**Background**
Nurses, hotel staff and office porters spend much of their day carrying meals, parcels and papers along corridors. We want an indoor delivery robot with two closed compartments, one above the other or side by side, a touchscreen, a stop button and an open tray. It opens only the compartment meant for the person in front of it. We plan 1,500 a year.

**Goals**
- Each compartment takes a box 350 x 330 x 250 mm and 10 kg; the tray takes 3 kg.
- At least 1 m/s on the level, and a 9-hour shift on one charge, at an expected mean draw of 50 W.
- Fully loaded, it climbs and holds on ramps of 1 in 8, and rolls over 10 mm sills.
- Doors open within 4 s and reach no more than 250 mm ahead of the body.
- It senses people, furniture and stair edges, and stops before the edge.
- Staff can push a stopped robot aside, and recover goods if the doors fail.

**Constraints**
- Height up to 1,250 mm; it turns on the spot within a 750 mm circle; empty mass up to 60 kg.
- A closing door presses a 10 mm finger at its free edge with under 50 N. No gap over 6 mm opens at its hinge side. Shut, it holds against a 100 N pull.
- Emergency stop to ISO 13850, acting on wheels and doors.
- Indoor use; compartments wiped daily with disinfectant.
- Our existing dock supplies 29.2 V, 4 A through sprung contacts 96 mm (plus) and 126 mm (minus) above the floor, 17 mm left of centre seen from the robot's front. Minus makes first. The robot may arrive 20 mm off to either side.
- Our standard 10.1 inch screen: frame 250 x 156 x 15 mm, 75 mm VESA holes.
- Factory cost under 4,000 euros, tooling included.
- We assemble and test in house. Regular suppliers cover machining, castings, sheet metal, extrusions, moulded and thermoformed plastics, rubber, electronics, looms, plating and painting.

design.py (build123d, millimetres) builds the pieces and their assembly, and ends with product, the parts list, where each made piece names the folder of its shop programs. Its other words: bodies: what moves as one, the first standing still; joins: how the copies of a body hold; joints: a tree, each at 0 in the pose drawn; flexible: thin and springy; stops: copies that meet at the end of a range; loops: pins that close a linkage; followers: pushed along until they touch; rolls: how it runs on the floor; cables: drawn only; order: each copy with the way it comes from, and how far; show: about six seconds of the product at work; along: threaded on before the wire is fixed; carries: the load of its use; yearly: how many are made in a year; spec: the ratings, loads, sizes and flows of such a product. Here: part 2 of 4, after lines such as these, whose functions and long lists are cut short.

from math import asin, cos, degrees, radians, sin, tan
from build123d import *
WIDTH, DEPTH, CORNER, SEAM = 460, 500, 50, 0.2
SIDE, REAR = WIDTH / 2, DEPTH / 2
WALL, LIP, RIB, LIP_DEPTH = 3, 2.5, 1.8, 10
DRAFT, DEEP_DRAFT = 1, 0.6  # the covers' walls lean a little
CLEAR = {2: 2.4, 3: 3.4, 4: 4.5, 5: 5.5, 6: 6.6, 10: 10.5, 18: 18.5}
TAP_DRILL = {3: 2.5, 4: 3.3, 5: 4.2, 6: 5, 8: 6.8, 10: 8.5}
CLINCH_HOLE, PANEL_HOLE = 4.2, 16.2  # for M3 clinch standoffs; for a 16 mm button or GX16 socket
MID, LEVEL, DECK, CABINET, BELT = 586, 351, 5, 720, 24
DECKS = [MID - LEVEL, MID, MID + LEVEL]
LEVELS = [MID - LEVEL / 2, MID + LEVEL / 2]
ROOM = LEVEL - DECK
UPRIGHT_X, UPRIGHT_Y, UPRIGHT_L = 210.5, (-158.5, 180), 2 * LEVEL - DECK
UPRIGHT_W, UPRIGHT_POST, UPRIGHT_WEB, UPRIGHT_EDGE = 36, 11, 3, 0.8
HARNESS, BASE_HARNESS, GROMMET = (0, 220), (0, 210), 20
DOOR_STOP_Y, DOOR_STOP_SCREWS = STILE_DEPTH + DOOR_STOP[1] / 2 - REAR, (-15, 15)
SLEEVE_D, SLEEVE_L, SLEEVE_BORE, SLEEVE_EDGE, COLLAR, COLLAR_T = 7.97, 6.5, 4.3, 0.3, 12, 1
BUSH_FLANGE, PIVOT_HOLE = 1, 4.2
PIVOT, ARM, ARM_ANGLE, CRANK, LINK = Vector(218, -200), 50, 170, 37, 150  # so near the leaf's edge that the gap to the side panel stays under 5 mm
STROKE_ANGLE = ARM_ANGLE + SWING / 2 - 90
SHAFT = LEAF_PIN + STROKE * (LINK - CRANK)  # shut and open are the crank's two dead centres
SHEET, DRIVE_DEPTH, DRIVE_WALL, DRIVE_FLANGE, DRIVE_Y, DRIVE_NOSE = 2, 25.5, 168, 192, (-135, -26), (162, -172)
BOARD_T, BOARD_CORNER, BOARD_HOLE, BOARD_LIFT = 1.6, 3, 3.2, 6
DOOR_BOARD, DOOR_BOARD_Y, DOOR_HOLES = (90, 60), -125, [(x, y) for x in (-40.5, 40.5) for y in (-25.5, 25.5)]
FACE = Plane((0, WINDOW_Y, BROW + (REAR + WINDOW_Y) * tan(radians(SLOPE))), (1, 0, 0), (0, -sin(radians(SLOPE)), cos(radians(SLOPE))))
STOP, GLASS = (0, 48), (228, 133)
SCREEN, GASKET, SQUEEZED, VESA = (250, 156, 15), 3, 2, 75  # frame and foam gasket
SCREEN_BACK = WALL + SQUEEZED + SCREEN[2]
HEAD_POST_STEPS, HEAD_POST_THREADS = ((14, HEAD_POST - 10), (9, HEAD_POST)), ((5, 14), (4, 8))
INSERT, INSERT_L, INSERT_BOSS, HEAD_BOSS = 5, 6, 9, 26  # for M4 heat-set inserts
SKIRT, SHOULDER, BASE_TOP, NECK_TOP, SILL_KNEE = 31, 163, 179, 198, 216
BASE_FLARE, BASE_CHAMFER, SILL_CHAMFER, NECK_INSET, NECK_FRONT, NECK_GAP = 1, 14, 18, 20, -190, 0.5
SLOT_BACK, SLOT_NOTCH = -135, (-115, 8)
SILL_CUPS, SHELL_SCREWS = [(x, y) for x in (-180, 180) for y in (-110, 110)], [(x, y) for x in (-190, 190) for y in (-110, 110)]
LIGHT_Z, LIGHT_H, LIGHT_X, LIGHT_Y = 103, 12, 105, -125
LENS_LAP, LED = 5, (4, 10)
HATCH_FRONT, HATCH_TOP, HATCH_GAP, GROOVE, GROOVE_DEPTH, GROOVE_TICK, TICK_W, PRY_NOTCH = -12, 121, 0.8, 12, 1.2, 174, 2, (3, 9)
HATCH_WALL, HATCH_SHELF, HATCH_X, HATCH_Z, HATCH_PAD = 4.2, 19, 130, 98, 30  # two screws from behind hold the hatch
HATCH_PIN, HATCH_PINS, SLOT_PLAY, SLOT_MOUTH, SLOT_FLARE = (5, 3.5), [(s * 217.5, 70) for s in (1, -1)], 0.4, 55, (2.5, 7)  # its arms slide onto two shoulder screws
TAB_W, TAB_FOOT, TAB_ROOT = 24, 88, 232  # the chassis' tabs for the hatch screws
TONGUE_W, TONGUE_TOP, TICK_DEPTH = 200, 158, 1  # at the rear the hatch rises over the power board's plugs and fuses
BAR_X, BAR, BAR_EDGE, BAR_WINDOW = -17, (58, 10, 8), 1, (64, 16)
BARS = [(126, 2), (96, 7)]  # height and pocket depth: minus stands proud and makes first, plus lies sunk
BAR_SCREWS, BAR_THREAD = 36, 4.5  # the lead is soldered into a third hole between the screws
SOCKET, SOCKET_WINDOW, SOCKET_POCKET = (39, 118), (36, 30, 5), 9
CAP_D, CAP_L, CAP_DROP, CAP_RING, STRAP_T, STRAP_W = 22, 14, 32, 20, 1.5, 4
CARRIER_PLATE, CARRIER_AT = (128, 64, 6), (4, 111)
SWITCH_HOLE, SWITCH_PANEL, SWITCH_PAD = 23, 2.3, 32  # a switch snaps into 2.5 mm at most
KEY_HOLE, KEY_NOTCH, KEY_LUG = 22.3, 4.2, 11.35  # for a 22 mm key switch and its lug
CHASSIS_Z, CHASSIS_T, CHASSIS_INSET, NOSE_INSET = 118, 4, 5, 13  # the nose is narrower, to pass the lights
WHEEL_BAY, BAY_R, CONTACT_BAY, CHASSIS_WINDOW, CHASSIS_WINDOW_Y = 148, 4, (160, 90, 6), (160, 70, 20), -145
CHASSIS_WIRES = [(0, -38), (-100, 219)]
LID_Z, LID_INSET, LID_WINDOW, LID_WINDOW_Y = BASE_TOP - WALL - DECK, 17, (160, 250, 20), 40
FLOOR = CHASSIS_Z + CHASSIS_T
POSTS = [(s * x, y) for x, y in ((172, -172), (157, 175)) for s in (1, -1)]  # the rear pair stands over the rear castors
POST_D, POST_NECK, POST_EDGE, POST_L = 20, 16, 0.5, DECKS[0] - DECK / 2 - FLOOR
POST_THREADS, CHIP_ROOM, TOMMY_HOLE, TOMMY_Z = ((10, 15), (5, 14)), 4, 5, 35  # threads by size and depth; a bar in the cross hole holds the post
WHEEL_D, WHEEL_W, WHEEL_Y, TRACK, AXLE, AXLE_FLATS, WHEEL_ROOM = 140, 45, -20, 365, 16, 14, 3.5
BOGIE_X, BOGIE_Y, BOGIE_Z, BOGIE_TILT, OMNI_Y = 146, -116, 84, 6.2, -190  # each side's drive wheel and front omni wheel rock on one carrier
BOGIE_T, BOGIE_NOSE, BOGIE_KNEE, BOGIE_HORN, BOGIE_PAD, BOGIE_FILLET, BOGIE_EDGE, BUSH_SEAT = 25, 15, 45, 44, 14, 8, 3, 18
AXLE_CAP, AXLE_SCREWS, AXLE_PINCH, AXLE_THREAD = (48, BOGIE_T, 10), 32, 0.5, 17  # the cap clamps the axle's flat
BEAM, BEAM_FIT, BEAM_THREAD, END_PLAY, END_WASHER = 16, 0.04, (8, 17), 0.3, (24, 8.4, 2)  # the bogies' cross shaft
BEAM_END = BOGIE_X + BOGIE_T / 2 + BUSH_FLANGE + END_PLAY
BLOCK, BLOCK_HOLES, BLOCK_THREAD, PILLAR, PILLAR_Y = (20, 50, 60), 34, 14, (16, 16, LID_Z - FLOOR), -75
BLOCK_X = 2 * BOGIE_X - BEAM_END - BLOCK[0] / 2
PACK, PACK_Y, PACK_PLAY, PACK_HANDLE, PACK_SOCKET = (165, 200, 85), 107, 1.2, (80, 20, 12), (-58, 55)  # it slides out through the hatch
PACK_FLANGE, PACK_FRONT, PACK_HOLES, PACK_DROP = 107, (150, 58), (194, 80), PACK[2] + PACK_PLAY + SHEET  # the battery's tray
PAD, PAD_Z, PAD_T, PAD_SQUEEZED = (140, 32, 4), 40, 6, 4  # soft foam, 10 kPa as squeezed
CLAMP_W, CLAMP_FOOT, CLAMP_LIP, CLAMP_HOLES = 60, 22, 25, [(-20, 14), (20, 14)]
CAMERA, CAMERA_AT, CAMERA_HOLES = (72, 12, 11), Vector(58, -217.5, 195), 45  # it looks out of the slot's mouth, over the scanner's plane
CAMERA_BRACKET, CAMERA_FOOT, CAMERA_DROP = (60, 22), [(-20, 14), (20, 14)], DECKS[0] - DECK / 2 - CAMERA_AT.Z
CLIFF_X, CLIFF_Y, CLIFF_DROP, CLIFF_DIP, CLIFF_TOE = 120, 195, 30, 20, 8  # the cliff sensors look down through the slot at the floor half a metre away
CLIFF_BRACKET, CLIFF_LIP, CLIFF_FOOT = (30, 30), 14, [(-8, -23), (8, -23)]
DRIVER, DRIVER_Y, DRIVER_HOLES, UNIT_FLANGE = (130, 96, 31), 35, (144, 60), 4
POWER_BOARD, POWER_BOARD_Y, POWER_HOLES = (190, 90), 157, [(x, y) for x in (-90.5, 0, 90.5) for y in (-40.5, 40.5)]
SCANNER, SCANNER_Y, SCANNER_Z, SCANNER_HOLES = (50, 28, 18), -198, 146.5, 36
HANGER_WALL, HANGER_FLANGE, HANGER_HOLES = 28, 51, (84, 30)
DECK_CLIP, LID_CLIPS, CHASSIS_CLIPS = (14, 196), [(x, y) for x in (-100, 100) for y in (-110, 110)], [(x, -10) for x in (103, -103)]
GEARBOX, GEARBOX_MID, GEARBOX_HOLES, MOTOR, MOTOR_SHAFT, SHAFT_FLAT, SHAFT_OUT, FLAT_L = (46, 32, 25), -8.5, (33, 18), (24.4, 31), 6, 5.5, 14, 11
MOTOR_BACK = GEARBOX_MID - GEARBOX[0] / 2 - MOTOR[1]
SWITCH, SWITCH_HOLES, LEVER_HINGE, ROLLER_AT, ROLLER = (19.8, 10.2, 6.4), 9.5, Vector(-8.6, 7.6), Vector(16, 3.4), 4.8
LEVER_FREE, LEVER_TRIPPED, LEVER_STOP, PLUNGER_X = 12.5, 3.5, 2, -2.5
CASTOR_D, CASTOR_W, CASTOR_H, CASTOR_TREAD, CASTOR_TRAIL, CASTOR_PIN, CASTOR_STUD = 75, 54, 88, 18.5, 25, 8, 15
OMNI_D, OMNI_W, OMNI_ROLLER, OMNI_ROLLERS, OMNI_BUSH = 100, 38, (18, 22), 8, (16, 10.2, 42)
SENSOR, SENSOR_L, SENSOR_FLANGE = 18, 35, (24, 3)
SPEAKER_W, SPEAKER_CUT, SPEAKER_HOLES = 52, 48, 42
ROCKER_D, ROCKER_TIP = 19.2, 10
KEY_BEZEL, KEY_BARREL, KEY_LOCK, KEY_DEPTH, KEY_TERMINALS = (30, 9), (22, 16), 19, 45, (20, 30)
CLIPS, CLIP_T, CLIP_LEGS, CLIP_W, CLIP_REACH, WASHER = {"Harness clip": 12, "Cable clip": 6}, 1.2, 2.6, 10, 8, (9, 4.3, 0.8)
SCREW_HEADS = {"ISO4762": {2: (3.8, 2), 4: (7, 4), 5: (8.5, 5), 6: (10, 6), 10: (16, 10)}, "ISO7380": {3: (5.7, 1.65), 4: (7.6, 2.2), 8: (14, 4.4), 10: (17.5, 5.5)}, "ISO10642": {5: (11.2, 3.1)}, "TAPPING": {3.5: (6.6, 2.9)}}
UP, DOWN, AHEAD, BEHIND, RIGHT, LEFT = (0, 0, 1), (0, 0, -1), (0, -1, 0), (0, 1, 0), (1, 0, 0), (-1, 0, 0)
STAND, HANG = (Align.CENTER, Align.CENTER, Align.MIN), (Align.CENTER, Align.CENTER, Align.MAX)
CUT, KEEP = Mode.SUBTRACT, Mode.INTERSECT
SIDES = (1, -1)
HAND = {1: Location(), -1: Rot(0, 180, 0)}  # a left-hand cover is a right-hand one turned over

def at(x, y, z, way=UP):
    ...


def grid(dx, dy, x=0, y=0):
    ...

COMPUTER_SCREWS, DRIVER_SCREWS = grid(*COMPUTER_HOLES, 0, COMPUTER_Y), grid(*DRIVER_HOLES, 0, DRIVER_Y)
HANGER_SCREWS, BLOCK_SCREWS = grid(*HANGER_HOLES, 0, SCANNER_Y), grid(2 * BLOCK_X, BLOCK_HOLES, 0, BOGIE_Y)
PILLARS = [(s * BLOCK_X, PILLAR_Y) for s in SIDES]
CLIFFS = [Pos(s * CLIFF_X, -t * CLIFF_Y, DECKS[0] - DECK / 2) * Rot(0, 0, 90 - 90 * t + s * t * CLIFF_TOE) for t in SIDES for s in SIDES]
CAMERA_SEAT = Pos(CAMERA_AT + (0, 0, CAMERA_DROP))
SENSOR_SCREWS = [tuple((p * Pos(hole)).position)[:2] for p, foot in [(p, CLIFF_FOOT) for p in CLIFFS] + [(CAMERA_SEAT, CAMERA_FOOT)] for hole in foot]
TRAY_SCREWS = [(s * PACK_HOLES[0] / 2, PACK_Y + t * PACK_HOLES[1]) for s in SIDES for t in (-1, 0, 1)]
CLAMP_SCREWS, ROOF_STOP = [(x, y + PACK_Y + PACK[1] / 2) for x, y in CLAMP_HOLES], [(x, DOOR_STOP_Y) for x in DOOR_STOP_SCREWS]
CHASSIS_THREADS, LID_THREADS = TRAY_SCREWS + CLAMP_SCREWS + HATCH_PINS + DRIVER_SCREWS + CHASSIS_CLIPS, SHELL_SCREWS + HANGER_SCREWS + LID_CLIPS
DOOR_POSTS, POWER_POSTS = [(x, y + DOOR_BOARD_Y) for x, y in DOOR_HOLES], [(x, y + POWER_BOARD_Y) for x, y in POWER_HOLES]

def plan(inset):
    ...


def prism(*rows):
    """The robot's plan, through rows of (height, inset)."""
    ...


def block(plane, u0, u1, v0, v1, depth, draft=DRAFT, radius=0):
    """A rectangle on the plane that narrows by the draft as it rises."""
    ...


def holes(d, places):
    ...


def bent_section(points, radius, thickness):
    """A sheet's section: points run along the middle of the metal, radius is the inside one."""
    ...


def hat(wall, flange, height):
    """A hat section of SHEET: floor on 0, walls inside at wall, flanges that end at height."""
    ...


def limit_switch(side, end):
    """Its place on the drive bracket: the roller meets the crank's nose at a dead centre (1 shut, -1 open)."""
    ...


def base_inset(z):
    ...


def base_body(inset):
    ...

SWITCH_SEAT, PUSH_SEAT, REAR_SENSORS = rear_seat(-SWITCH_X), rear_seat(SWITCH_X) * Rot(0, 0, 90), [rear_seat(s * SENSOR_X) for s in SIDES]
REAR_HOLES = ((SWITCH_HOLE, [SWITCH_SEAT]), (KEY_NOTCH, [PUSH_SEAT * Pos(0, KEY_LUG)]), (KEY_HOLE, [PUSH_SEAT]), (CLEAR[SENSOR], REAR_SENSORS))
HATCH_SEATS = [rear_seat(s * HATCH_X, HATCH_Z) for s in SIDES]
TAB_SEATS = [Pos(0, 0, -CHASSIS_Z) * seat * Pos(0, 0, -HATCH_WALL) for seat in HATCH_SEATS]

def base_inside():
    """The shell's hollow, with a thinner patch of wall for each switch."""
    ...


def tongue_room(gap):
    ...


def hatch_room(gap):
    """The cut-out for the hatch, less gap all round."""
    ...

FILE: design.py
def make_base_shell(drilled=True):
    with BuildPart() as slot:
        add(prism((BASE_TOP - WALL, NECK_INSET + SEAM), (BASE_TOP, NECK_INSET + SEAM)))
        with Locations((0, SLOT_BACK, BASE_TOP)):
            Box(WIDTH, DEPTH, 2 * WALL, align=(Align.CENTER, Align.MAX, Align.CENTER), mode=KEEP)
        with Locations((SLOT_NOTCH[0], NECK_INSET - REAR, BASE_TOP)):
            Box(SLOT_NOTCH[1], SLOT_NOTCH[1], 2 * WALL)
    with BuildPart() as shell:
        add(base_body(0))
        add(base_inside(), mode=CUT)
        add(hatch_room(0), mode=CUT)
        add(slot.part, mode=CUT)
        with BuildSketch(Plane.XZ.offset(REAR - CORNER)):
            with Locations(*[(s * (LIGHT_X + SIDE), LIGHT_Z) for s in SIDES]):
                SlotOverall(WIDTH, LIGHT_H)
            with Locations(*[(BAR_X, z) for z, _ in BARS]):
                SlotOverall(*BAR_WINDOW)
            with Locations(SOCKET):
                RectangleRounded(*SOCKET_WINDOW)
        extrude(amount=2 * CORNER, mode=CUT)
        with BuildSketch(Plane.YZ):
            with Locations((LIGHT_Y - CORNER, LIGHT_Z)):
                SlotOverall(2 * CORNER, LIGHT_H)
        extrude(amount=WIDTH, both=True, mode=CUT)
        for d, places in ((CLEAR[4], SHELL_SCREWS), (2 * CLEAR[6], PILLARS), (POST_NECK + 2, POSTS[2:]), (GROMMET + 8, [BASE_HARNESS])):
            with Locations(*[(x, y, BASE_TOP) for x, y in places]):
                Hole(d / 2, WALL)
        if drilled:
            for d, seats in REAR_HOLES:
                with Locations(*seats):
                    Cylinder(d / 2, 4 * WALL, mode=CUT)
    return shell.part

GROOVE_Z = HATCH_TOP - GROOVE


def skin(depth, low, high):
    """The base's wall from low to high, depth under its outside."""
    return prism((low, base_inset(low) + depth), (high, base_inset(high) + depth))


def hatch_inside():
    """What lies inside the hatch's wall under its shelf, less a pad for each screw, and the pry notch at each end."""
    with BuildPart() as room:
        add(skin(WALL, SKIRT, GROOVE_Z - WALL))
        for s in SIDES:
            add(block(Plane((s * HATCH_X, REAR, GROOVE_Z), RIGHT, DOWN), -HATCH_PAD / 2, HATCH_PAD / 2, -CORNER, CORNER, GROOVE_Z - TAB_FOOT), mode=CUT)
        add(skin(HATCH_WALL, SKIRT, CHASSIS_Z - WALL))
        add(block(Plane.XY.offset(SKIRT), -WIDTH, WIDTH, HATCH_FRONT, HATCH_FRONT + PRY_NOTCH[0], PRY_NOTCH[1]))
    return room.part


def shelf_gaps():
    """The shelf starts with a flared slot for each shoulder screw, and lets the chassis' tabs through."""
    half, (flare, lead) = (HATCH_PIN[0] + SLOT_PLAY) / 2, SLOT_FLARE
    with BuildSketch() as gaps:
        with Locations((0, SLOT_MOUTH)):
            Rectangle(WIDTH, DEPTH, align=(Align.CENTER, Align.MAX))
        for x, y in HATCH_PINS:
            SlotCenterPoint((x, SLOT_MOUTH), (x, y + 1), 2 * half)
            Polygon((x - half - flare, SLOT_MOUTH), (x + half + flare, SLOT_MOUTH), (x + half, SLOT_MOUTH + lead), (x - half, SLOT_MOUTH + lead), align=None)
        with Locations(*[(s * HATCH_X, REAR) for s in SIDES]):
            Rectangle(HATCH_PAD, CORNER)
        add(plan(HATCH_WALL), mode=KEEP)
    return gaps.sketch


def make_hatch(drilled=True):
    with BuildPart() as tick:
        add(block(Plane((0, GROOVE_TICK, HATCH_TOP), RIGHT, DOWN), -WIDTH, WIDTH, -TICK_W / 2, TICK_W / 2, GROOVE))
        add(skin(GROOVE_DEPTH + TICK_DEPTH, GROOVE_Z, HATCH_TOP), mode=CUT)
    with BuildPart() as hatch:
        add(skin(0, GROOVE_Z, TONGUE_TOP))
        add(tongue_room(HATCH_GAP), mode=KEEP)
        add(skin(0, SKIRT, GROOVE_Z))
        add(skin(GROOVE_DEPTH, GROOVE_Z, HATCH_TOP))
        add(hatch_room(HATCH_GAP), mode=KEEP)
        add(hatch_inside(), mode=CUT)
        add(prism((CHASSIS_Z, HATCH_WALL), (TONGUE_TOP, HATCH_WALL - 0.5)), mode=CUT)
        add(prism((SKIRT, HATCH_SHELF), (CHASSIS_Z, HATCH_SHELF)), mode=CUT)
        add(tick.part, mode=CUT)
        with BuildSketch(Plane.XY.offset(CHASSIS_Z)):
            add(shelf_gaps())
        extrude(amount=-WALL, mode=CUT)
        if drilled:
            with Locations(*HATCH_SEATS):
                Cylinder(CLEAR[4] / 2, 4 * WALL, mode=CUT)
    return hatch.part


def corner_band(inset, thickness, height, lap):
    """A band that follows the right front corner behind the light's slot."""
    x, y = SIDE - inset - thickness / 2, inset + thickness / 2 - REAR
    with BuildPart() as band:
        with BuildSketch():
            add(bent_section([(LIGHT_X - lap, y), (x, y), (x, LIGHT_Y + lap)], CORNER - inset - thickness, thickness))
        extrude(amount=height / 2, both=True)
    return band.part


LENS_INSET = base_inset(LIGHT_Z + LIGHT_H / 2 + LENS_LAP) + WALL


def make_light_lens():
    return corner_band(LENS_INSET, WALL, LIGHT_H + 2 * LENS_LAP, LENS_LAP)


def carrier_pockets(wall):
    """The pockets behind the shell's three windows, or their outsides."""
    down = Plane((0, 0, 0), RIGHT, DOWN)
    sizes = [(BAR_X, z, *BAR_WINDOW, BAR_WINDOW[1] / 2 - 0.5, depth) for z, depth in BARS] + [(*SOCKET, *SOCKET_WINDOW, SOCKET_POCKET)]
    return [block(down, x - w / 2 - wall, x + w / 2 + wall, CARRIER_AT[1] - z - h / 2 - wall, CARRIER_AT[1] - z + h / 2 + wall, depth + wall, DRAFT, r + wall) for x, z, w, h, r, depth in sizes]


def make_contact_carrier():
    with BuildPart() as carrier:
        with BuildSketch():
            with Locations((CARRIER_AT[0], 0)):
                RectangleRounded(*CARRIER_PLATE)
        extrude(amount=-LIP)
        add(carrier_pockets(LIP))
        add(carrier_pockets(0), mode=CUT)
        with Locations(*[(BAR_X + s * BAR_SCREWS / 2, z - CARRIER_AT[1]) for z, _ in BARS for s in (-1, 0, 1)]):
            Hole(CLEAR[3] / 2)
        with Locations((SOCKET[0], SOCKET[1] - CARRIER_AT[1])):
            Hole(PANEL_HOLE / 2)
    return carrier.part


def make_charging_bar():
    with BuildPart() as bar:
        with BuildSketch():
            SlotOverall(*BAR[:2])
        extrude(amount=BAR[2])
        chamfer(bar.faces().sort_by(Axis.Z)[-1].edges(), BAR_EDGE)
        with Locations(*[at(s * BAR_SCREWS / 2, 0, 0, DOWN) for s in SIDES]):
            Hole(3 / 2, BAR_THREAD)
        with Locations(*[at(s * BAR_SCREWS / 2, 0, 0, DOWN) for s in (-1, 0, 1)]):
            Hole(TAP_DRILL[3] / 2, BAR_THREAD + 1.5)
    return bar.part


CAP_Z = SOCKET_POCKET + WALL + 1
CAP_STRAP = [(-CAP_RING / 2 + 1, 0), (-CAP_RING / 2 - 0.5, 0), (-SOCKET_WINDOW[1] / 2 + 2, CAP_Z), (CAP_D / 2 - CAP_DROP - 1, CAP_Z)]

def make_socket_cap():
    """Its ring lies under the socket's nut; the strap climbs out of the pocket, and the cap hangs below."""
    with BuildPart() as cap:
        Cylinder(CAP_RING / 2, STRAP_T, align=STAND)
        with BuildSketch(Plane.YZ):
            Polygon(*CAP_STRAP[2:], *[(y, z + STRAP_T) for y, z in (CAP_STRAP[3], (CAP_STRAP[2][0] + 1, CAP_Z), (CAP_STRAP[1][0] + 1, 0))], *CAP_STRAP[:2], align=None)
        extrude(amount=STRAP_W / 2, both=True)
        Hole(PANEL_HOLE / 2)
        with Locations((0, -CAP_DROP, CAP_Z)):
            Cone(CAP_D / 2, CAP_D / 2 - 1, CAP_L, align=STAND)
            fillet(cap.faces().sort_by(Axis.Z)[-1].edges(), 2)
            Cone(7.9, 7.7, CAP_L - WALL, align=STAND, mode=CUT)  # grips the M16 thread of a GX16 socket
    return cap.part


def make_chassis():
    """Two tabs, bent down at the rear, lie against the hatch and take its screws."""
    knee, foot = [(REAR - base_inset(z) - HATCH_WALL - CHASSIS_T / 2, z - CHASSIS_Z) for z in (CHASSIS_Z + CHASSIS_T / 2, TAB_FOOT)]
    with BuildPart() as chassis:
        with BuildSketch():
            plan(CHASSIS_INSET)
            with Locations((0, WHEEL_Y)):
                Rectangle(WIDTH, DEPTH, align=(Align.CENTER, Align.MAX), mode=CUT)
            plan(NOSE_INSET)
            with Locations(*[(s * (TRACK / 2 - WHEEL_W / 2 - WHEEL_ROOM + SIDE / 2), WHEEL_Y) for s in SIDES]):
                RectangleRounded(SIDE, WHEEL_BAY, BAY_R, mode=CUT)
            with Locations(*[(s * HATCH_X, REAR) for s in SIDES]):
                RectangleRounded(TAB_W + 3 * CHASSIS_T, 2 * (REAR - TAB_ROOT), CHASSIS_T / 2, mode=CUT)
            for size, y in ((CONTACT_BAY, -REAR), (CHASSIS_WINDOW, CHASSIS_WINDOW_Y)):
                with Locations((0, y)):
                    RectangleRounded(*size, mode=CUT)
            for d, places in ((CLEAR[10], POSTS), (CLEAR[6], BLOCK_SCREWS + PILLARS), (4, CHASSIS_THREADS), (CLINCH_HOLE, POWER_POSTS), (GROMMET, CHASSIS_WIRES)):
                holes(d, places)
        extrude(amount=CHASSIS_T)
        with BuildSketch(*[Plane.YZ.offset(s * HATCH_X) for s in SIDES]):
            add(bent_section([(TAB_ROOT, CHASSIS_T / 2), knee, foot], CHASSIS_T, CHASSIS_T))
        extrude(amount=TAB_W / 2, both=True)
        with Locations(*TAB_SEATS):
            Cylinder(4 / 2, 3 * CHASSIS_T, mode=CUT)
    return chassis.part


def make_base_lid():
    with BuildPart() as lid:
        with BuildSketch():
            plan(LID_INSET)
            with Locations((0, LID_WINDOW_Y)):
                RectangleRounded(*LID_WINDOW, mode=CUT)
            with Locations((0, SCANNER_Y)):
                RectangleRounded(SCANNER[0] + 3, SCANNER[0] + 3, 3, mode=CUT)
            holes(POST_NECK + 0.5, POSTS)
            holes(CLEAR[6], PILLARS)
            holes(4, LID_THREADS)
            holes(GROMMET, [BASE_HARNESS])
        extrude(amount=DECK)
    return lid.part


def make_scanner_hanger():
    with BuildPart() as hanger:
        with BuildSketch(Plane.XZ):
            add(hat(HANGER_WALL, HANGER_FLANGE, LID_Z - SCANNER_Z + SHEET))
        extrude(amount=SCANNER[0] / 2, both=True)
        with Locations(*grid(*HANGER_HOLES)):
            Hole(CLEAR[4] / 2)
        with Locations(*grid(SCANNER_HOLES, SCANNER_HOLES)):
            Hole(CLEAR[3] / 2)
    return hanger.part


CLIFF_EYE = at(0, 0, -CLIFF_DROP, AHEAD) * Rot(CLIFF_DIP, 0, 0)
CAMERA_SCREWS = [at(s * CAMERA_HOLES / 2, SHEET, -CAMERA_DROP, BEHIND) for s in SIDES]


def make_cliff_bracket():
    """It hangs under the bottom deck, and its leg leans so that the sensor looks down."""
    foot = (CLIFF_EYE * Pos(0, -CLIFF_LIP, -SHEET / 2)).position
    knee = foot.Y + (foot.Z + SHEET / 2) * tan(radians(CLIFF_DIP))
    with BuildPart() as bracket:
        with BuildSketch(Plane.YZ):
            add(bent_section([(foot.Y, foot.Z), (knee, -SHEET / 2), (-CLIFF_BRACKET[1], -SHEET / 2)], SHEET, SHEET))
        extrude(amount=CLIFF_BRACKET[0] / 2, both=True)
        with Locations(CLIFF_EYE):
            Hole(CLEAR[SENSOR] / 2)
        with Locations(*CLIFF_FOOT):
            Hole(CLEAR[4] / 2)
    return bracket.part


def make_camera_bracket():
    with BuildPart() as bracket:
        with BuildSketch(Plane.YZ):
            add(bent_section([(SHEET / 2, -CAMERA_DROP - CAMERA[1] / 2), (SHEET / 2, -SHEET / 2), (CAMERA_BRACKET[1], -SHEET / 2)], SHEET, SHEET))
        extrude(amount=CAMERA_BRACKET[0] / 2, both=True)
        with Locations(*CAMERA_SCREWS):
            Hole(CLEAR[3] / 2)
        with Locations(*CAMERA_FOOT):
            Hole(CLEAR[4] / 2)
    return bracket.part


TRAY_FRONT = -PACK[1] / 2 - PAD_SQUEEZED - SHEET


def make_battery_tray():
    """A tunnel under the chassis, open to the rear."""
    front = TRAY_FRONT + SHEET / 2
    with BuildPart() as tray:
        with BuildSketch(Plane.XZ):
            add(hat(PACK[0] / 2 + PACK_PLAY, PACK_FLANGE, PACK_DROP))
        extrude(amount=PACK[1] / 2, both=True)
        with BuildSketch(Plane.YZ):
            add(bent_section([(front, PACK_FRONT[1]), (front, SHEET / 2), (0, SHEET / 2)], SHEET, SHEET))
        extrude(amount=PACK_FRONT[0] / 2, both=True)
        with Locations(*[(x, y - PACK_Y) for x, y in TRAY_SCREWS]):
            Hole(CLEAR[4] / 2)
    return tray.part


def make_battery_clamp():
    """Its lip holds the pack against the pad."""
    with BuildPart() as clamp:
        with BuildSketch(Plane.YZ):
            add(bent_section([(SHEET / 2, -CLAMP_LIP), (SHEET / 2, -SHEET / 2), (CLAMP_FOOT, -SHEET / 2)], SHEET, SHEET))
        extrude(amount=CLAMP_W / 2, both=True)
        with Locations(*CLAMP_HOLES):
            Hole(CLEAR[4] / 2)
    return clamp.part


def make_battery_pad():
    with BuildPart() as pad:
        with BuildSketch():
            RectangleRounded(*PAD)
        extrude(amount=PAD_T)
    return pad.part


TOMMY_SEAT = at(POST_D / 2, 0, TOMMY_Z, RIGHT)


def turned_post(steps, threads, tommy=True):
    """A post of one or two diameters, (d, up to height), tapped at both ends."""
    with BuildPart() as post:
        for (d, top), foot in zip(steps, (0, steps[0][1])):
            with Locations((0, 0, foot)):
                Cylinder(d / 2, top - foot, align=STAND)
        ends = post.edges().filter_by(GeomType.CIRCLE).sort_by(Axis.Z)
        chamfer([ends[0], ends[-1]], POST_EDGE)
        for place, (d, depth) in zip((at(0, 0, 0, DOWN), at(0, 0, steps[-1][1])), threads):
            with Locations(place):
                Hole(d / 2, depth)
                Hole(TAP_DRILL[d] / 2, depth + CHIP_ROOM)
        if tommy:
            with Locations(TOMMY_SEAT):
                Hole(TOMMY_HOLE / 2)
    return post.part


POST_STEPS = ((POST_D, LID_Z - FLOOR), (POST_NECK, POST_L))


def make_spacer_post():
    return turned_post(POST_STEPS, POST_THREADS)


def make_head_post():
    return turned_post(HEAD_POST_STEPS, HEAD_POST_THREADS)


def make_cross_shaft():
    return turned_post([(BEAM - BEAM_FIT, 2 * BEAM_END)], [BEAM_THREAD] * 2, tommy=False)


BLOCK_BORE = at(BLOCK[0] / 2, 0, BOGIE_Z - CHASSIS_Z, RIGHT)
BLOCK_SEATS, SET_SEAT = [at(0, s * BLOCK_HOLES / 2, 0) for s in SIDES], at(0, 0, -BLOCK[2], DOWN)
SET_DEPTH = BLOCK[2] + BOGIE_Z - CHASSIS_Z
PILLAR_SEATS = [at(0, 0, PILLAR[2]), at(0, 0, 0, DOWN)]


def make_pivot_block():
    """It hangs under the chassis and carries the cross shaft."""
    with BuildPart() as bearing:
        Box(*BLOCK, align=HANG)
        with Locations(BLOCK_BORE):
            Hole(BEAM / 2)
        with Locations(*BLOCK_SEATS):
            Hole(6 / 2, BLOCK_THREAD)
            Hole(TAP_DRILL[6] / 2, BLOCK_THREAD + CHIP_ROOM)
        with Locations(SET_SEAT * Pos(0, 0, -SET_DEPTH)):
            Cylinder(6 / 2, SET_DEPTH, align=STAND, mode=CUT)
    return bearing.part


def make_lid_pillar():
    """It ties the chassis to the lid."""
    with BuildPart() as pillar:
        Box(*PILLAR, align=STAND)
        with Locations(*PILLAR_SEATS):
            Hole(6 / 2, BLOCK_THREAD)
            Hole(TAP_DRILL[6] / 2, BLOCK_THREAD + CHIP_ROOM)
    return pillar.part


BOGIE_EYE, BOGIE_FOOT = Vector(BOGIE_Y - WHEEL_Y, BOGIE_Z - WHEEL_D / 2), AXLE_PINCH - AXLE_FLATS / 2
BOGIE_SEAT = at(OMNI_Y - WHEEL_Y, (OMNI_D - WHEEL_D) / 2, BOGIE_T / 2)
BUSH_SEATS = [at(BOGIE_EYE.X, BOGIE_EYE.Y, s * BOGIE_T / 2, (0, 0, s)) for s in SIDES]
CAP_SEATS = [at(s * AXLE_SCREWS / 2, BOGIE_FOOT, 0, AHEAD) for s in SIDES]


def bogie_back(x):
    """A point on the carrier's back, which lies flat under the chassis at each end of its tilt."""
    return x, BOGIE_EYE.Y - (BOGIE_Z - CHASSIS_Z) / cos(radians(BOGIE_TILT)) - abs(x - BOGIE_EYE.X) * tan(radians(BOGIE_TILT))


def make_wheel_carrier():
    """The axle's seat is its z axis; y points up in the robot."""
    (x, y, _), heel, horn = BOGIE_SEAT.position, AXLE_CAP[0] / 2, BOGIE_EYE.X - BOGIE_HORN
    nose = [(x - BOGIE_NOSE, y + BOGIE_NOSE), (x - BOGIE_NOSE, y - BOGIE_NOSE), (x + BOGIE_NOSE, y - BOGIE_NOSE), (x + BOGIE_KNEE, BOGIE_FOOT)]
    corners = [(heel, BOGIE_FOOT), *[bogie_back(u) for u in (heel, heel - BOGIE_PAD, horn + BOGIE_PAD, horn)]]
    with BuildPart() as carrier:
        with BuildSketch() as outline:
            Polygon(*nose, *corners, align=None)
            for points, radius in ((nose, BOGIE_FILLET), (corners[:2] + corners[-1:], BOGIE_EDGE)):
                fillet([outline.vertices().sort_by_distance(p)[0] for p in points], radius)
            SlotCenterPoint((0, -AXLE), (0, 0), AXLE, mode=CUT)
        extrude(amount=BOGIE_T / 2, both=True)
        with Locations(*BUSH_SEATS):
            CounterSinkHole(BUSH_SEAT / 2, BUSH_SEAT / 2 + BUSH_FLANGE, BOGIE_T / 2, 90)
        with Locations(BOGIE_SEAT):
            Hole(10 / 2)
        with Locations(*CAP_SEATS):
            Hole(6 / 2, AXLE_THREAD)
            Hole(TAP_DRILL[6] / 2, AXLE_THREAD + CHIP_ROOM)
    return carrier.part


def make_axle_cap():
    with BuildPart() as cap:
        Box(*AXLE_CAP, align=STAND)
        with GridLocations(AXLE_SCREWS, 0, 2, 1):
            Hole(CLEAR[6] / 2)
    return cap.part


# Bought parts

def make_screw(name):
    standard, size = name.split()
    d, length = map(float, size.strip("M").split("x"))
    head, high = SCREW_HEADS.get(standard, {}).get(d, (0, 0))
    with BuildPart() as screw:
        Cylinder(d / 2, length, align=HANG)
        if standard == "ISO10642":
            Cone(d / 2, head / 2, high, align=HANG)
            high = 0
        elif head:
            Cylinder(head / 2, high, align=STAND)
            fillet(screw.faces().sort_by(Axis.Z)[-1].edges(), high * (0.1 if standard == "ISO4762" else 0.7))
        if standard != "ROD":
            with BuildSketch(Plane.XY.offset(high)):
                RegularPolygon(0.3 * d, 6)
            extrude(amount=-0.4 * d, mode=CUT)
    return screw.part


def make_ring(outer, bore, length, corners=0):
    """A standoff, washer or nut, from z = 0 up."""
    with BuildPart() as ring:
        with BuildSketch():
            RegularPolygon(outer / 2, corners, major_radius=False) if corners else Circle(outer / 2)
        extrude(amount=length)
        Hole(bore / 2)
    return ring.part


def make_shoulder_screw():
    """Its shoulder seats on z = 0."""
    with BuildPart() as screw:
        Cylinder(4 / 2, 6, align=HANG)
        Cylinder(HATCH_PIN[0] / 2, HATCH_PIN[1], align=STAND)
        with Locations((0, 0, HATCH_PIN[1])):
            Cylinder(4.5, 4, align=STAND)
        with BuildSketch(screw.faces().sort_by(Axis.Z)[-1]):
            RegularPolygon(1.25, 6, major_radius=False)
        extrude(amount=-2, mode=CUT)
    return screw.part


def make_insert():
    with BuildPart() as insert:
        Cylinder(INSERT / 2, INSERT_L, align=HANG)
        Hole(4 / 2)
    return insert.part


def make_flanged_bush(bore, outer, length, flange):
    with BuildPart() as bush:
        Cylinder(outer / 2, length - BUSH_FLANGE, align=HANG)
        chamfer(bush.edges().filter_by(GeomType.CIRCLE).sort_by(Axis.Z)[0], 0.8, 0.46, reference=bush.faces().filter_by(GeomType.CYLINDER)[0])
        Cylinder(flange / 2, BUSH_FLANGE, align=STAND)
        fillet(bush.faces().sort_by(Axis.Z)[-1].edges(), 0.2)
        with Locations((0, 0, BUSH_FLANGE)):
            CounterSinkHole(bore / 2, bore / 2 + 0.3, counter_sink_angle=90)
    return bush.part


def make_cable_bush(hole, panel):
    """A slit nylon bush that snaps into a plate, whose top is z = 0."""
    with BuildPart() as bush:
        Cylinder(hole / 2 + 1.5, 1.5, align=STAND)
        Cylinder(hole / 2 - 0.05, panel + 0.1, align=HANG)
        with Locations((0, 0, -panel - 0.1)):
            Cone(hole / 2 - 0.5, hole / 2 + 0.4, 3, align=HANG)
        Hole(hole / 2 - 1.2)
        with PolarLocations(0, 2, angular_range=180):
            Box(2 * hole, 1.5, 2 * panel + 6, align=HANG, mode=CUT)
    return bush.part


def make_cable_clip(d):
    """A nylon P-clip, drawn closed: the cable runs along y above x = 0, and the screw is at +x."""
    loop, bend, screw = (d + CLIP_T) / 2, 1 + CLIP_T / 2, d / 2 + CLIP_REACH
    eye, upper, end = loop + CLIP_T / 2, CLIP_LEGS - CLIP_T / 2, screw + CLIP_W / 2
    fall = degrees(asin((eye - upper - bend) / (loop + bend)))
    knee = (loop + bend) * cos(radians(fall))
    with BuildPart() as clip:
        with BuildLine(Plane.XZ) as path:
            Line((end, CLIP_T / 2), (0, CLIP_T / 2))
            CenterArc((0, eye), loop, -90, -270 - fall)
            CenterArc((knee, upper + bend), bend, 180 - fall, 90 + fall)
            Line((knee, upper), (end, upper))
        with BuildSketch(Plane((end, 0, CLIP_T / 2), BEHIND, LEFT)):
            Rectangle(CLIP_W, CLIP_T)
        sweep(path=path.line)
        with Locations((screw, 0)):
            Hole(4.4 / 2)
        fillet(clip.edges().filter_by(Axis.Z).group_by(Axis.X)[-1], 0.4 * CLIP_W)
    return clip.part


def make_gearbox():
    with BuildPart() as box:
        with BuildSketch():
            with Locations((GEARBOX_MID, 0)):
                RectangleRounded(*GEARBOX[:2], 3)
        extrude(amount=-GEARBOX[2])
        with BuildSketch(Plane((GEARBOX_MID, 0, -2))):
            RectangleRounded(*GEARBOX[:2], 3)
            RectangleRounded(GEARBOX[0] - 0.8, GEARBOX[1] - 0.8, 2.6, mode=CUT)
        extrude(amount=-0.4, mode=CUT)
        Cylinder(5, 0.8, align=STAND)
        Hole(MOTOR_SHAFT / 2 + 0.05)
        with Locations(*grid(*GEARBOX_HOLES, GEARBOX_MID)):
            Hole(3 / 2, 5)
    return box.part


def make_motor_can():
    with BuildPart() as can:
        with Locations(at(MOTOR_BACK, 0, -GEARBOX[2] / 2, RIGHT)):
            Cylinder(MOTOR[0] / 2, MOTOR[1], align=STAND)
            fillet(can.faces().sort_by(Axis.X)[0].edges(), 1.5)
            Cylinder(0.2 * MOTOR[0], 2.4, align=HANG)
    return can.part


def make_tags(places, size, eye):
    """Flat solder tags, each with an eye across it."""
    with BuildPart() as tags:
        with Locations(*places):
            Box(*size)
            Hole(eye / 2)
    return tags.part


def make_gear_motor_shaft():
    with BuildPart() as shaft:
        with Locations((0, 0, SHAFT_OUT)):
            Cylinder(MOTOR_SHAFT / 2, SHAFT_OUT + GEARBOX[2], align=HANG)
        with Locations((-SHAFT_FLAT, 0, SHAFT_OUT)):
            Box(MOTOR_SHAFT, MOTOR_SHAFT, FLAT_L, align=HANG, mode=CUT)
    return shaft.part


def make_limit_switch():
    with BuildPart() as case:
        with Locations((0, 2.2)):
            Box(*SWITCH, align=STAND)
        chamfer(case.edges().filter_by(Axis.Z), 0.4)
        with BuildSketch(Plane((0, 2.2, SWITCH[2] - 1.2))):
            Rectangle(*SWITCH[:2])
            Rectangle(SWITCH[0] - 0.4, SWITCH[1] - 0.4, mode=CUT)
        extrude(amount=0.15, mode=CUT)
        with GridLocations(SWITCH_HOLES, 0, 2, 1):
            Hole(2.35 / 2)
        with Locations((PLUNGER_X, 5.9, SWITCH[2] / 2)):
            Box(2.9, 2.8, 2.1, mode=CUT)
        with Locations((LEVER_HINGE.X, LEVER_HINGE.Y, SWITCH[2] / 2)):
            Cylinder(0.65, 3.8, mode=CUT)
    return case.part


def make_switch_lever():
    with BuildPart() as lever:
        with Locations(Location((LEVER_HINGE.X, LEVER_HINGE.Y, SWITCH[2] / 2), (0, 0, LEVER_FREE))):
            Cylinder(0.6, 3.6)
            Box(ROLLER_AT.X, 0.3, 3.6, align=(Align.MIN, Align.CENTER, Align.CENTER))
            with Locations(*[(ROLLER_AT.X, 2, s * 1.65) for s in SIDES]):
                Box(2, 4.3, 0.3)
            with Locations(ROLLER_AT):
                Cylinder(ROLLER / 2, 3)
                Cylinder(0.6, 4)
        with Locations(at(PLUNGER_X, 6.3, SWITCH[2] / 2, BEHIND)):
            Cylinder(1, 2.55, align=STAND)
    return lever.part


def make_castor_spacer():
    with BuildPart() as spacer:
        with BuildSketch():
            RegularPolygon(8.5, 6, major_radius=False)
        extrude(amount=CASTOR_H - CHASSIS_Z)
        Cylinder(5, CASTOR_STUD, align=STAND)
        with Locations(at(0, 0, CASTOR_H - CHASSIS_Z, DOWN)):
            Hole(5, CASTOR_STUD + CHIP_ROOM)
    return spacer.part


def make_castor_stem():
    with BuildPart() as stem:
        Cylinder(5, CASTOR_STUD, align=STAND)
        chamfer(stem.edges().sort_by(Axis.Z)[-1], 1)
        with BuildSketch():
            RegularPolygon(8, 6, major_radius=False)
        extrude(amount=-3)
        Cylinder(CASTOR_PIN / 2, 3 + 0.45 * CASTOR_D, align=HANG)
    return stem.part

def make_castor_hood():
    gap, axle = CASTOR_W - 2 * CASTOR_TREAD, CASTOR_D / 2 - CASTOR_H
    with BuildPart() as hood:
        with BuildSketch(Plane.XZ):
            with Locations((CASTOR_TRAIL, axle)):
                Circle(CASTOR_D / 2 + 3)
                Rectangle(3 * CASTOR_D, 3 * CASTOR_D, rotation=35, align=(Align.CENTER, Align.MAX), mode=CUT)
        extrude(amount=CASTOR_W / 2 - 0.5, both=True)
        fillet(hood.edges().filter_by(GeomType.CIRCLE), 1.5)
        with Locations((0, 0, -3.2)):
            Cylinder(gap / 2 + 1.5, CASTOR_D / 2, align=HANG)
        with Locations(at(CASTOR_TRAIL, 0, axle, BEHIND)):
            Cylinder(0.3 * CASTOR_D, gap)
            with Locations(*[(0, 0, s * (CASTOR_W + gap) / 4) for s in SIDES]):
                Cylinder(CASTOR_D / 2 + 1, CASTOR_TREAD, mode=CUT)
            Cylinder(3, CASTOR_W - 8)
        Hole(CASTOR_PIN / 2 + 0.1, 3.2 + 0.45 * CASTOR_D)
    return hood.part


def make_castor_wheel():
    with BuildPart() as wheel:
        with Locations(at(CASTOR_TRAIL, CASTOR_W / 2, CASTOR_D / 2 - CASTOR_H, BEHIND)):
            Cylinder(CASTOR_D / 2, CASTOR_TREAD - 0.3, align=HANG)
            fillet(wheel.edges().filter_by(GeomType.CIRCLE), 4)
            Hole(0.36 * CASTOR_D, 1.5)
            Cylinder(0.12 * CASTOR_D, 3, align=HANG)
            with Locations((0, 0, -3.9)):
                Cylinder(3.1, CASTOR_TREAD, align=HANG, mode=CUT)
    return wheel.part


OMNI_SEATS = [Rot(0, 0, 180 * k / OMNI_ROLLERS) * at((OMNI_D - OMNI_ROLLER[0]) / 2, 0, (-1) ** k * (OMNI_W - OMNI_ROLLER[0]) / 2, BEHIND) for k in range(2 * OMNI_ROLLERS)]


def make_omni_hub():
    """The wheel's middle plane is z = 0."""
    with BuildPart() as hub:
        Cylinder(OMNI_D / 2 - 5, OMNI_W - 4)
        Hole(OMNI_BUSH[0] / 2 + 0.05)
        with Locations(*OMNI_SEATS):
            Box(OMNI_ROLLER[0] + 1, OMNI_ROLLER[0] + 1, OMNI_ROLLER[1] + 0.4, mode=CUT)
            Cylinder(2, OMNI_ROLLER[1] + 1)
    return hub.part


def make_omni_rollers():
    """Two staggered rows of barrels; each spins freely on its pin, so the wheel also runs sideways"""
    with BuildPart() as roller:
        with BuildSketch(Plane.XZ):
            with Locations(((OMNI_ROLLER[0] - OMNI_D) / 2, 0)):
                Circle(OMNI_D / 2)
            with Locations((2, 0)):
                Rectangle(*OMNI_ROLLER, align=(Align.MIN, Align.CENTER), mode=KEEP)
        revolve(axis=Axis.Z)
    with BuildPart() as rollers:
        with Locations(*OMNI_SEATS):
            add(roller.part)
    return rollers.part


AXLE_SEAT = TRACK / 2 - BOGIE_X - BOGIE_T / 2


def make_hub_axle():
    """Stator and axle; the wheel's middle plane is z = 0."""
    with BuildPart() as axle:
        Cylinder(AXLE / 2 - 0.02, AXLE_SEAT + BOGIE_T + 3, align=STAND)
        with Locations(*[(0, s * AXLE_FLATS, AXLE_SEAT) for s in SIDES]):
            Box(AXLE, AXLE_FLATS, 2 * BOGIE_T, align=STAND, mode=CUT)
        Cylinder(11, AXLE_SEAT, align=STAND)
        Cylinder(40, 28)
    return axle.part


def make_hub_rotor():
    with BuildPart() as rotor:
        Cylinder(WHEEL_D / 2 - 12, WHEEL_W - 2)
        Cylinder(40.5, 28.4, mode=CUT)
        Cylinder(11.05, WHEEL_W, align=STAND, mode=CUT)
    return rotor.part


def make_hub_tyre():
    with BuildPart() as tyre:
        Cylinder(WHEEL_D / 2, WHEEL_W)
        fillet(tyre.edges().filter_by(GeomType.CIRCLE), 7)
        Hole(WHEEL_D / 2 - 12)
    return tyre.part


def make_battery():
    """Its pull handle and its socket face the hatch."""
    with BuildPart() as pack:
        Box(*PACK, align=STAND)
        fillet(pack.edges(), 4)
        with BuildSketch(Plane((0, PACK[1] / 2, PACK[2] / 3))):
            RectangleRounded(PACK_HANDLE[0] + 10, 2 * PACK_HANDLE[1] + 10, 10)
            RectangleRounded(PACK_HANDLE[0], 2 * PACK_HANDLE[1], 5, mode=CUT)
        extrude(amount=PACK_HANDLE[2] / 2, both=True)
        with Locations(at(PACK_SOCKET[0], PACK[1] / 2, PACK_SOCKET[1], BEHIND)):
            Box(24, 12, 6, align=STAND)
    return pack.part


def make_cased_unit(size, screws):
    """A driver or computer: a finned case on a flange."""
    with BuildPart() as unit:
        Box(*size, align=STAND)
        fillet(unit.edges().filter_by(Axis.Z), 4)
        with BuildSketch():
            RectangleRounded(screws[0] + 12, screws[1] + 12, 3)
            holes(CLEAR[4], grid(*screws))
        extrude(amount=UNIT_FLANGE)
        with Locations((0, 0, size[2])):
            with GridLocations(10, 0, 11, 1):
                Box(5, size[1], 8, mode=CUT)
    return unit.part


def make_range_sensor():
    """It looks along z; the panel's face lies on z = 0."""
    with BuildPart() as sensor:
        Cylinder(SENSOR_FLANGE[0] / 2, SENSOR_FLANGE[1], align=STAND)
        Cylinder(SENSOR / 2, SENSOR_L, align=HANG)
        with Locations((0, 0, SENSOR_FLANGE[1])):
            Hole(SENSOR / 2 - 2, 0.5)
    return sensor.part


def make_depth_camera():
    with BuildPart() as camera:
        with BuildSketch():
            SlotOverall(*CAMERA[:2])
        extrude(amount=CAMERA[2])
        with Locations((0, 0, CAMERA[2])), GridLocations(25, 0, 3, 1):
            Hole(2.5, 0.5)
        with Locations(*[at(s * CAMERA_HOLES / 2, 0, 0, DOWN) for s in SIDES]):
            Hole(3 / 2, 6)
    return camera.part


def make_scanner():
    with BuildPart() as scanner:
        Box(SCANNER[0], SCANNER[0], SCANNER[1], align=STAND)
        fillet(scanner.edges().filter_by(Axis.Z), 4)
        Cylinder(SCANNER[0] / 2 - 2, SCANNER[1] + SCANNER[2], align=STAND)
        with Locations(*[at(x, y, 0, DOWN) for x, y in grid(SCANNER_HOLES, SCANNER_HOLES)]):
            Hole(3 / 2, 6)
    return scanner.part


def make_screen_frame():
    with BuildPart() as frame:
        Box(*SCREEN, align=STAND)
        Box(30, 12, 8, align=HANG)
        with Locations(*[at(x, y, 0, DOWN) for x, y in grid(VESA, VESA)]):
            Hole(4 / 2, 8)
    return frame.part


def make_screen_glass():
    with BuildPart() as glass:
        with BuildSketch():
            RectangleRounded(*GLASS, 1.5)
        extrude(amount=SQUEEZED + WALL - 1)
    return glass.part


def make_speaker():
    with BuildPart() as speaker:
        with BuildSketch():
            RectangleRounded(SPEAKER_W, SPEAKER_W, 5)
            holes(CLEAR[3], grid(SPEAKER_HOLES, SPEAKER_HOLES))
        extrude(amount=1)
        Cone(20, 23.4, 18, align=HANG)
        Cylinder(20, 32, align=HANG)
        with Locations((0, 0, 1)):
            Cone(8, 22, 14, align=HANG, mode=CUT)
        with Locations((-3, -20, -19), (3, -20, -19)):
            Box(2.4, 6, 0.5)
    return speaker.part


STOP_HEAD, STOP_RISE, STOP_TRAVEL = 28, 18, 3


def make_stop_body():
    with BuildPart() as body:
        Cylinder(10, 5, align=STAND)
        Cylinder(8, 12, align=HANG)
        with Locations((0, 0, -12)):
            Box(11, 11, 16, align=HANG)
            with GridLocations(6, 6, 2, 2):
                Box(0.5, 2.8, 22, align=HANG)
        with Locations((0, 0, 5)):
            Hole(6.1, 4 + STOP_TRAVEL)
    return body.part


def make_stop_head():
    with BuildPart() as head:
        with Locations((0, 0, STOP_TRAVEL)):
            Cylinder(STOP_HEAD / 2, STOP_RISE - STOP_TRAVEL, align=STAND)
            fillet(head.faces().sort_by(Axis.Z)[-1].edges(), 2)
            Cylinder(10.3, 5.5, align=STAND, mode=CUT)
        with Locations((0, 0, 1)):
            Cylinder(6, 10, align=STAND)
    return head.part


def make_socket():
    """A GX16 panel socket; the panel's back lies on z = 0."""
    with BuildPart() as socket:
        Cylinder(8, 11.5, align=STAND)
        Cylinder(9.5, 2.5, align=HANG)
        Cylinder(8, 7.5, align=HANG)
        with Locations((0, 0, 11.5)):
            Hole(6.6, 10.5)
        with Locations((-3.8, 0, -12), (3.8, 0, -12)):
            Cylinder(1, 21.5, align=STAND)
    return socket.part


def make_socket_nut():
    with BuildPart() as nut:
        with BuildSketch(Plane.XY.offset(2)):
            RegularPolygon(9, 6, major_radius=False)
            Circle(8.04, mode=CUT)
        extrude(amount=2)
    return nut.part


def make_main_switch():
    with BuildPart() as body:
        Cylinder(13, 2.2, align=STAND)
        Cylinder(SWITCH_HOLE / 2 - 0.15, 17, align=HANG)
        with BuildSketch(Plane.XZ):  # snap wings
            Polygon(*[(s * x, z) for s in SIDES for x, z in ((SWITCH_HOLE / 2 + 0.6, -SWITCH_PANEL - SEAM), (SWITCH_HOLE / 2 - 0.5, -16))[::s]], align=None)
        extrude(amount=2, both=True)
        Sphere(ROCKER_D / 2 + SEAM, mode=CUT)
        with Locations(*[(0, s * 3.5, -17) for s in SIDES]):
            Box(6.3, 0.8, 8, align=HANG)
    return body.part


def make_main_rocker():
    with BuildPart() as rocker:
        with Locations(Rot(ROCKER_TIP, 0, 0)):
            Sphere(ROCKER_D / 2)
            with Locations((0, 0, -ROCKER_D / 4)):
                Box(ROCKER_D, ROCKER_D, ROCKER_D, align=HANG, mode=CUT)
            for s, align in ((1, Align.MIN), (-1, Align.MAX)):
                with Locations(Location((0, 0, 2), (s * ROCKER_TIP, 0, 0))):
                    Box(2 * ROCKER_D, 2 * ROCKER_D, ROCKER_D, align=(Align.CENTER, align, Align.MIN), mode=CUT)
    return rocker.part


def make_key_switch():
    """The panel's face lies on z = 0."""
    with BuildPart() as head:
        Cylinder(KEY_BEZEL[0] / 2, KEY_BEZEL[1], align=STAND)
        chamfer(head.faces().sort_by(Axis.Z)[-1].edges(), 1.5)
        Cylinder(KEY_BARREL[0] / 2, KEY_BARREL[1], align=HANG)
        with Locations((0, KEY_LUG)):
            Box(3, 2.4, 1.6, align=HANG)
        with Locations((0, 0, -KEY_BARREL[1])):
            Box(KEY_BEZEL[0], 3, 4, align=STAND, mode=CUT)  # it keys the contacts' carrier
        with Locations((0, 0, KEY_BEZEL[1])):
            Hole(KEY_LOCK / 2 + 0.15, KEY_BEZEL[1] - 2)
    return head.part


def make_key_lock():
    with BuildPart() as lock:
        with Locations((0, 0, KEY_BEZEL[1])):
            Cylinder(KEY_LOCK / 2, KEY_BEZEL[1] - 2, align=HANG)
            Box(2, 8, 5, align=HANG, mode=CUT)
    return lock.part


def make_key_contacts():
    with BuildPart() as contacts:
        with Locations((0, 0, -KEY_BARREL[1])):
            Box(30, 34, 8)
            Cylinder(KEY_BARREL[0] / 2 + 0.05, 4, align=STAND, mode=CUT)
            Box(KEY_BEZEL[0], 2.95, 4, align=STAND)
        with Locations((0, 0, -KEY_DEPTH)):
            with GridLocations(KEY_TERMINALS[0], 0, 2, 1):
                Box(9.8, 40, KEY_DEPTH - KEY_BARREL[1] - 4, align=STAND)
            with GridLocations(*KEY_TERMINALS, 2, 2):
                Cylinder(3.3, 2, align=STAND, mode=CUT)
    return contacts.part


# Where every copy sits

LEAVES = [(s, z) for z in LEVELS for s in SIDES]
CEILINGS = [z + ROOM / 2 for z in LEVELS]
TOP_DECK = DECKS[2] + DECK / 2
SLEEVE_H = COLLAR_T + SLEEVE_L
CONTACT = at(0, base_inset(CARRIER_AT[1]) + WALL - REAR, CARRIER_AT[1], AHEAD) * Rot(-DEEP_DRAFT, 0, 0)
SOCKET_SEAT = CONTACT * Pos(SOCKET[0], SOCKET[1] - CARRIER_AT[1], -SOCKET_POCKET)
BRACKET = FACE.offset(-SCREEN_BACK).location
TURNED = Rot(180, 0, 0)
CABINET_MID = [Pos(0, 0, MID) * HAND[s] for s in SIDES]
HUBS = [at(s * TRACK / 2, WHEEL_Y, WHEEL_D / 2, (-s, 0, 0)) for s in SIDES]
BOGIES = [at(s * BOGIE_X, WHEEL_Y, WHEEL_D / 2, RIGHT) for s in SIDES]
BEAM_ENDS = [at(s * BEAM_END, BOGIE_Y, BOGIE_Z, (s, 0, 0)) for s in SIDES]
PACK_TRAY = Pos(0, PACK_Y, CHASSIS_Z - PACK_DROP)
OMNIS = [at(s * (BOGIE_X + (BOGIE_T + OMNI_BUSH[2]) / 2), OMNI_Y, OMNI_D / 2, (s, 0, 0)) for s in SIDES]
CASTOR_AXLE = at(CASTOR_TRAIL, 0, CASTOR_D / 2 - CASTOR_H, BEHIND)
SWIVELS = [Pos(x, y, CASTOR_H) * Rot(0, 0, 90) for x, y in POSTS[2:]]
MOTORS = [Pos(s * SHAFT.X, SHAFT.Y, z + ROOM / 2 - DRIVE_DEPTH) * Rot(0, 0, 90 - 90 * s) for s, z in LEAVES]
SWITCHES = [Pos(0, 0, z + ROOM / 2 - DRIVE_DEPTH + SHEET) * limit_switch(s, end) for s, z in LEAVES for end in SIDES]
POWER_SEAT = Pos(0, POWER_BOARD_Y, FLOOR + BOARD_LIFT)
DOOR_STOPS = [at(0, DOOR_STOP_Y, z, DOWN) for z in CEILINGS]
CLIP_SEATS = [
    Pos(*DECK_CLIP, TOP_DECK), *[Pos(x, y, LID_Z) * (TURNED if x > 0 else HAND[-1]) for x, y in LID_CLIPS],
    *[Pos(x, y, FLOOR) * Rot(0, 0, 180 * (x < 0)) for x, y in CHASSIS_CLIPS]]
DOOR_SEATS = [Pos(0, DOOR_BOARD_Y, z - DRIVE_DEPTH + SHEET + BOARD_LIFT) for z in CEILINGS]


def level(points, z, way=UP):
    return [at(x, y, z, way) for x, y in points]


def linkage(point, depth, turn=Location()):
    """One place for each leaf, along its link, depth under the deck above."""
    return [Pos(s * point.X, point.Y, z + ROOM / 2 - depth) * Rot(0, 0, 90 + s * (STROKE_ANGLE - 90)) * turn for s, z in LEAVES]


def cover_screws(heights):
    return [p * at(UPRIGHT_X + UPRIGHT_POST / 2 - UPRIGHT_WEB, y, z, LEFT) for p in CABINET_MID for y in UPRIGHT_Y for z in heights]


def pivots(reach):
    return [at(s * PIVOT.X, PIVOT.Y, z - t * reach, (0, 0, t)) for s, z in LEAVES for t in SIDES]


PLACES = {
    "Chassis": [Pos(0, 0, CHASSIS_Z)],
    "Chassis grommet": level(CHASSIS_WIRES, FLOOR),
    "Spacer post": level(POSTS, FLOOR), "Post screw": level(POSTS[:2], CHASSIS_Z, DOWN), "Castor spacer": level(POSTS[2:], CHASSIS_Z),
    "Castor stem": SWIVELS, "Castor hood": SWIVELS,
    "Castor wheel": [p * CASTOR_AXLE * turn * CASTOR_AXLE.inverse() for p in SWIVELS for turn in (Location(), TURNED)],
    "Pivot block": [Pos(s * BLOCK_X, BOGIE_Y, CHASSIS_Z) for s in SIDES], "Block screw": level(BLOCK_SCREWS, FLOOR),
    "Lid pillar": level(PILLARS, FLOOR), "Pillar screw": level(PILLARS, CHASSIS_Z, DOWN) + level(PILLARS, LID_Z + DECK),
    "Cross shaft": [at(-BEAM_END, BOGIE_Y, BOGIE_Z, RIGHT)],
    "Shaft set screw": [at(s * BLOCK_X, BOGIE_Y, BOGIE_Z - (BEAM - BEAM_FIT) / 2 - 10, DOWN) for s in SIDES],
    "Shaft washer": BEAM_ENDS, "Shaft screw": [p * Pos(0, 0, END_WASHER[2]) for p in BEAM_ENDS],
    "Wheel carrier": BOGIES, "Carrier bush": [p * seat for p in BOGIES for seat in BUSH_SEATS],
    "Omni wheel hub": OMNIS, "Omni wheel rollers": OMNIS, "Omni wheel bush": [p * Pos(0, 0, -OMNI_BUSH[2] / 2) for p in OMNIS], "Wheel screw": [p * Pos(0, 0, OMNI_BUSH[2] / 2) for p in OMNIS],
    "Hub motor axle": HUBS, "Hub motor rotor": HUBS, "Hub motor tyre": HUBS,
    "Axle cap": [p * at(0, -AXLE_FLATS / 2, 0, AHEAD) for p in BOGIES],
    "Axle screw": [p * seat * Pos(0, 0, AXLE_PINCH + AXLE_CAP[2]) for p in BOGIES for seat in CAP_SEATS],
    "Cliff bracket": CLIFFS, "Camera bracket": [CAMERA_SEAT], "Bracket screw": level(SENSOR_SCREWS, DECKS[0] - DECK / 2 - SHEET, DOWN),
    "Cliff sensor": [p * CLIFF_EYE for p in CLIFFS], "Rear sensor": REAR_SENSORS,
    "Sensor nut": [p * CLIFF_EYE * at(0, 0, -SHEET, DOWN) for p in CLIFFS] + [p * at(0, 0, -WALL, DOWN) for p in REAR_SENSORS],
    "Battery tray": [PACK_TRAY], "Battery": [PACK_TRAY * Pos(0, 0, SHEET)], "Battery pad": [PACK_TRAY * at(0, TRAY_FRONT + SHEET, PAD_Z, BEHIND)],
    "Battery clamp": [Pos(0, PACK_Y + PACK[1] / 2, CHASSIS_Z)],
    "Tray screw": level(TRAY_SCREWS, CHASSIS_Z - SHEET, DOWN), "Clamp screw": level(CLAMP_SCREWS, CHASSIS_Z - SHEET, DOWN),
    "Depth camera": [at(*CAMERA_AT, AHEAD)], "Camera screw": [CAMERA_SEAT * seat for seat in CAMERA_SCREWS],
    "Motor driver": [Pos(0, DRIVER_Y, FLOOR)],
    "Chassis screw": level(DRIVER_SCREWS, FLOOR + UNIT_FLANGE),
    "Power board": [POWER_SEAT],
    "Power standoff": level(POWER_POSTS, CHASSIS_Z),
    "Power board screw": [POWER_SEAT * p for p in level(POWER_HOLES, BOARD_T)],
    "Base lid": [Pos(0, 0, LID_Z)],
    "Scanner hanger": [Pos(0, SCANNER_Y, SCANNER_Z - SHEET)],
    "Hanger screw": level(HANGER_SCREWS, LID_Z - SHEET, DOWN),
    "Scanner": [Pos(0, SCANNER_Y, SCANNER_Z)],
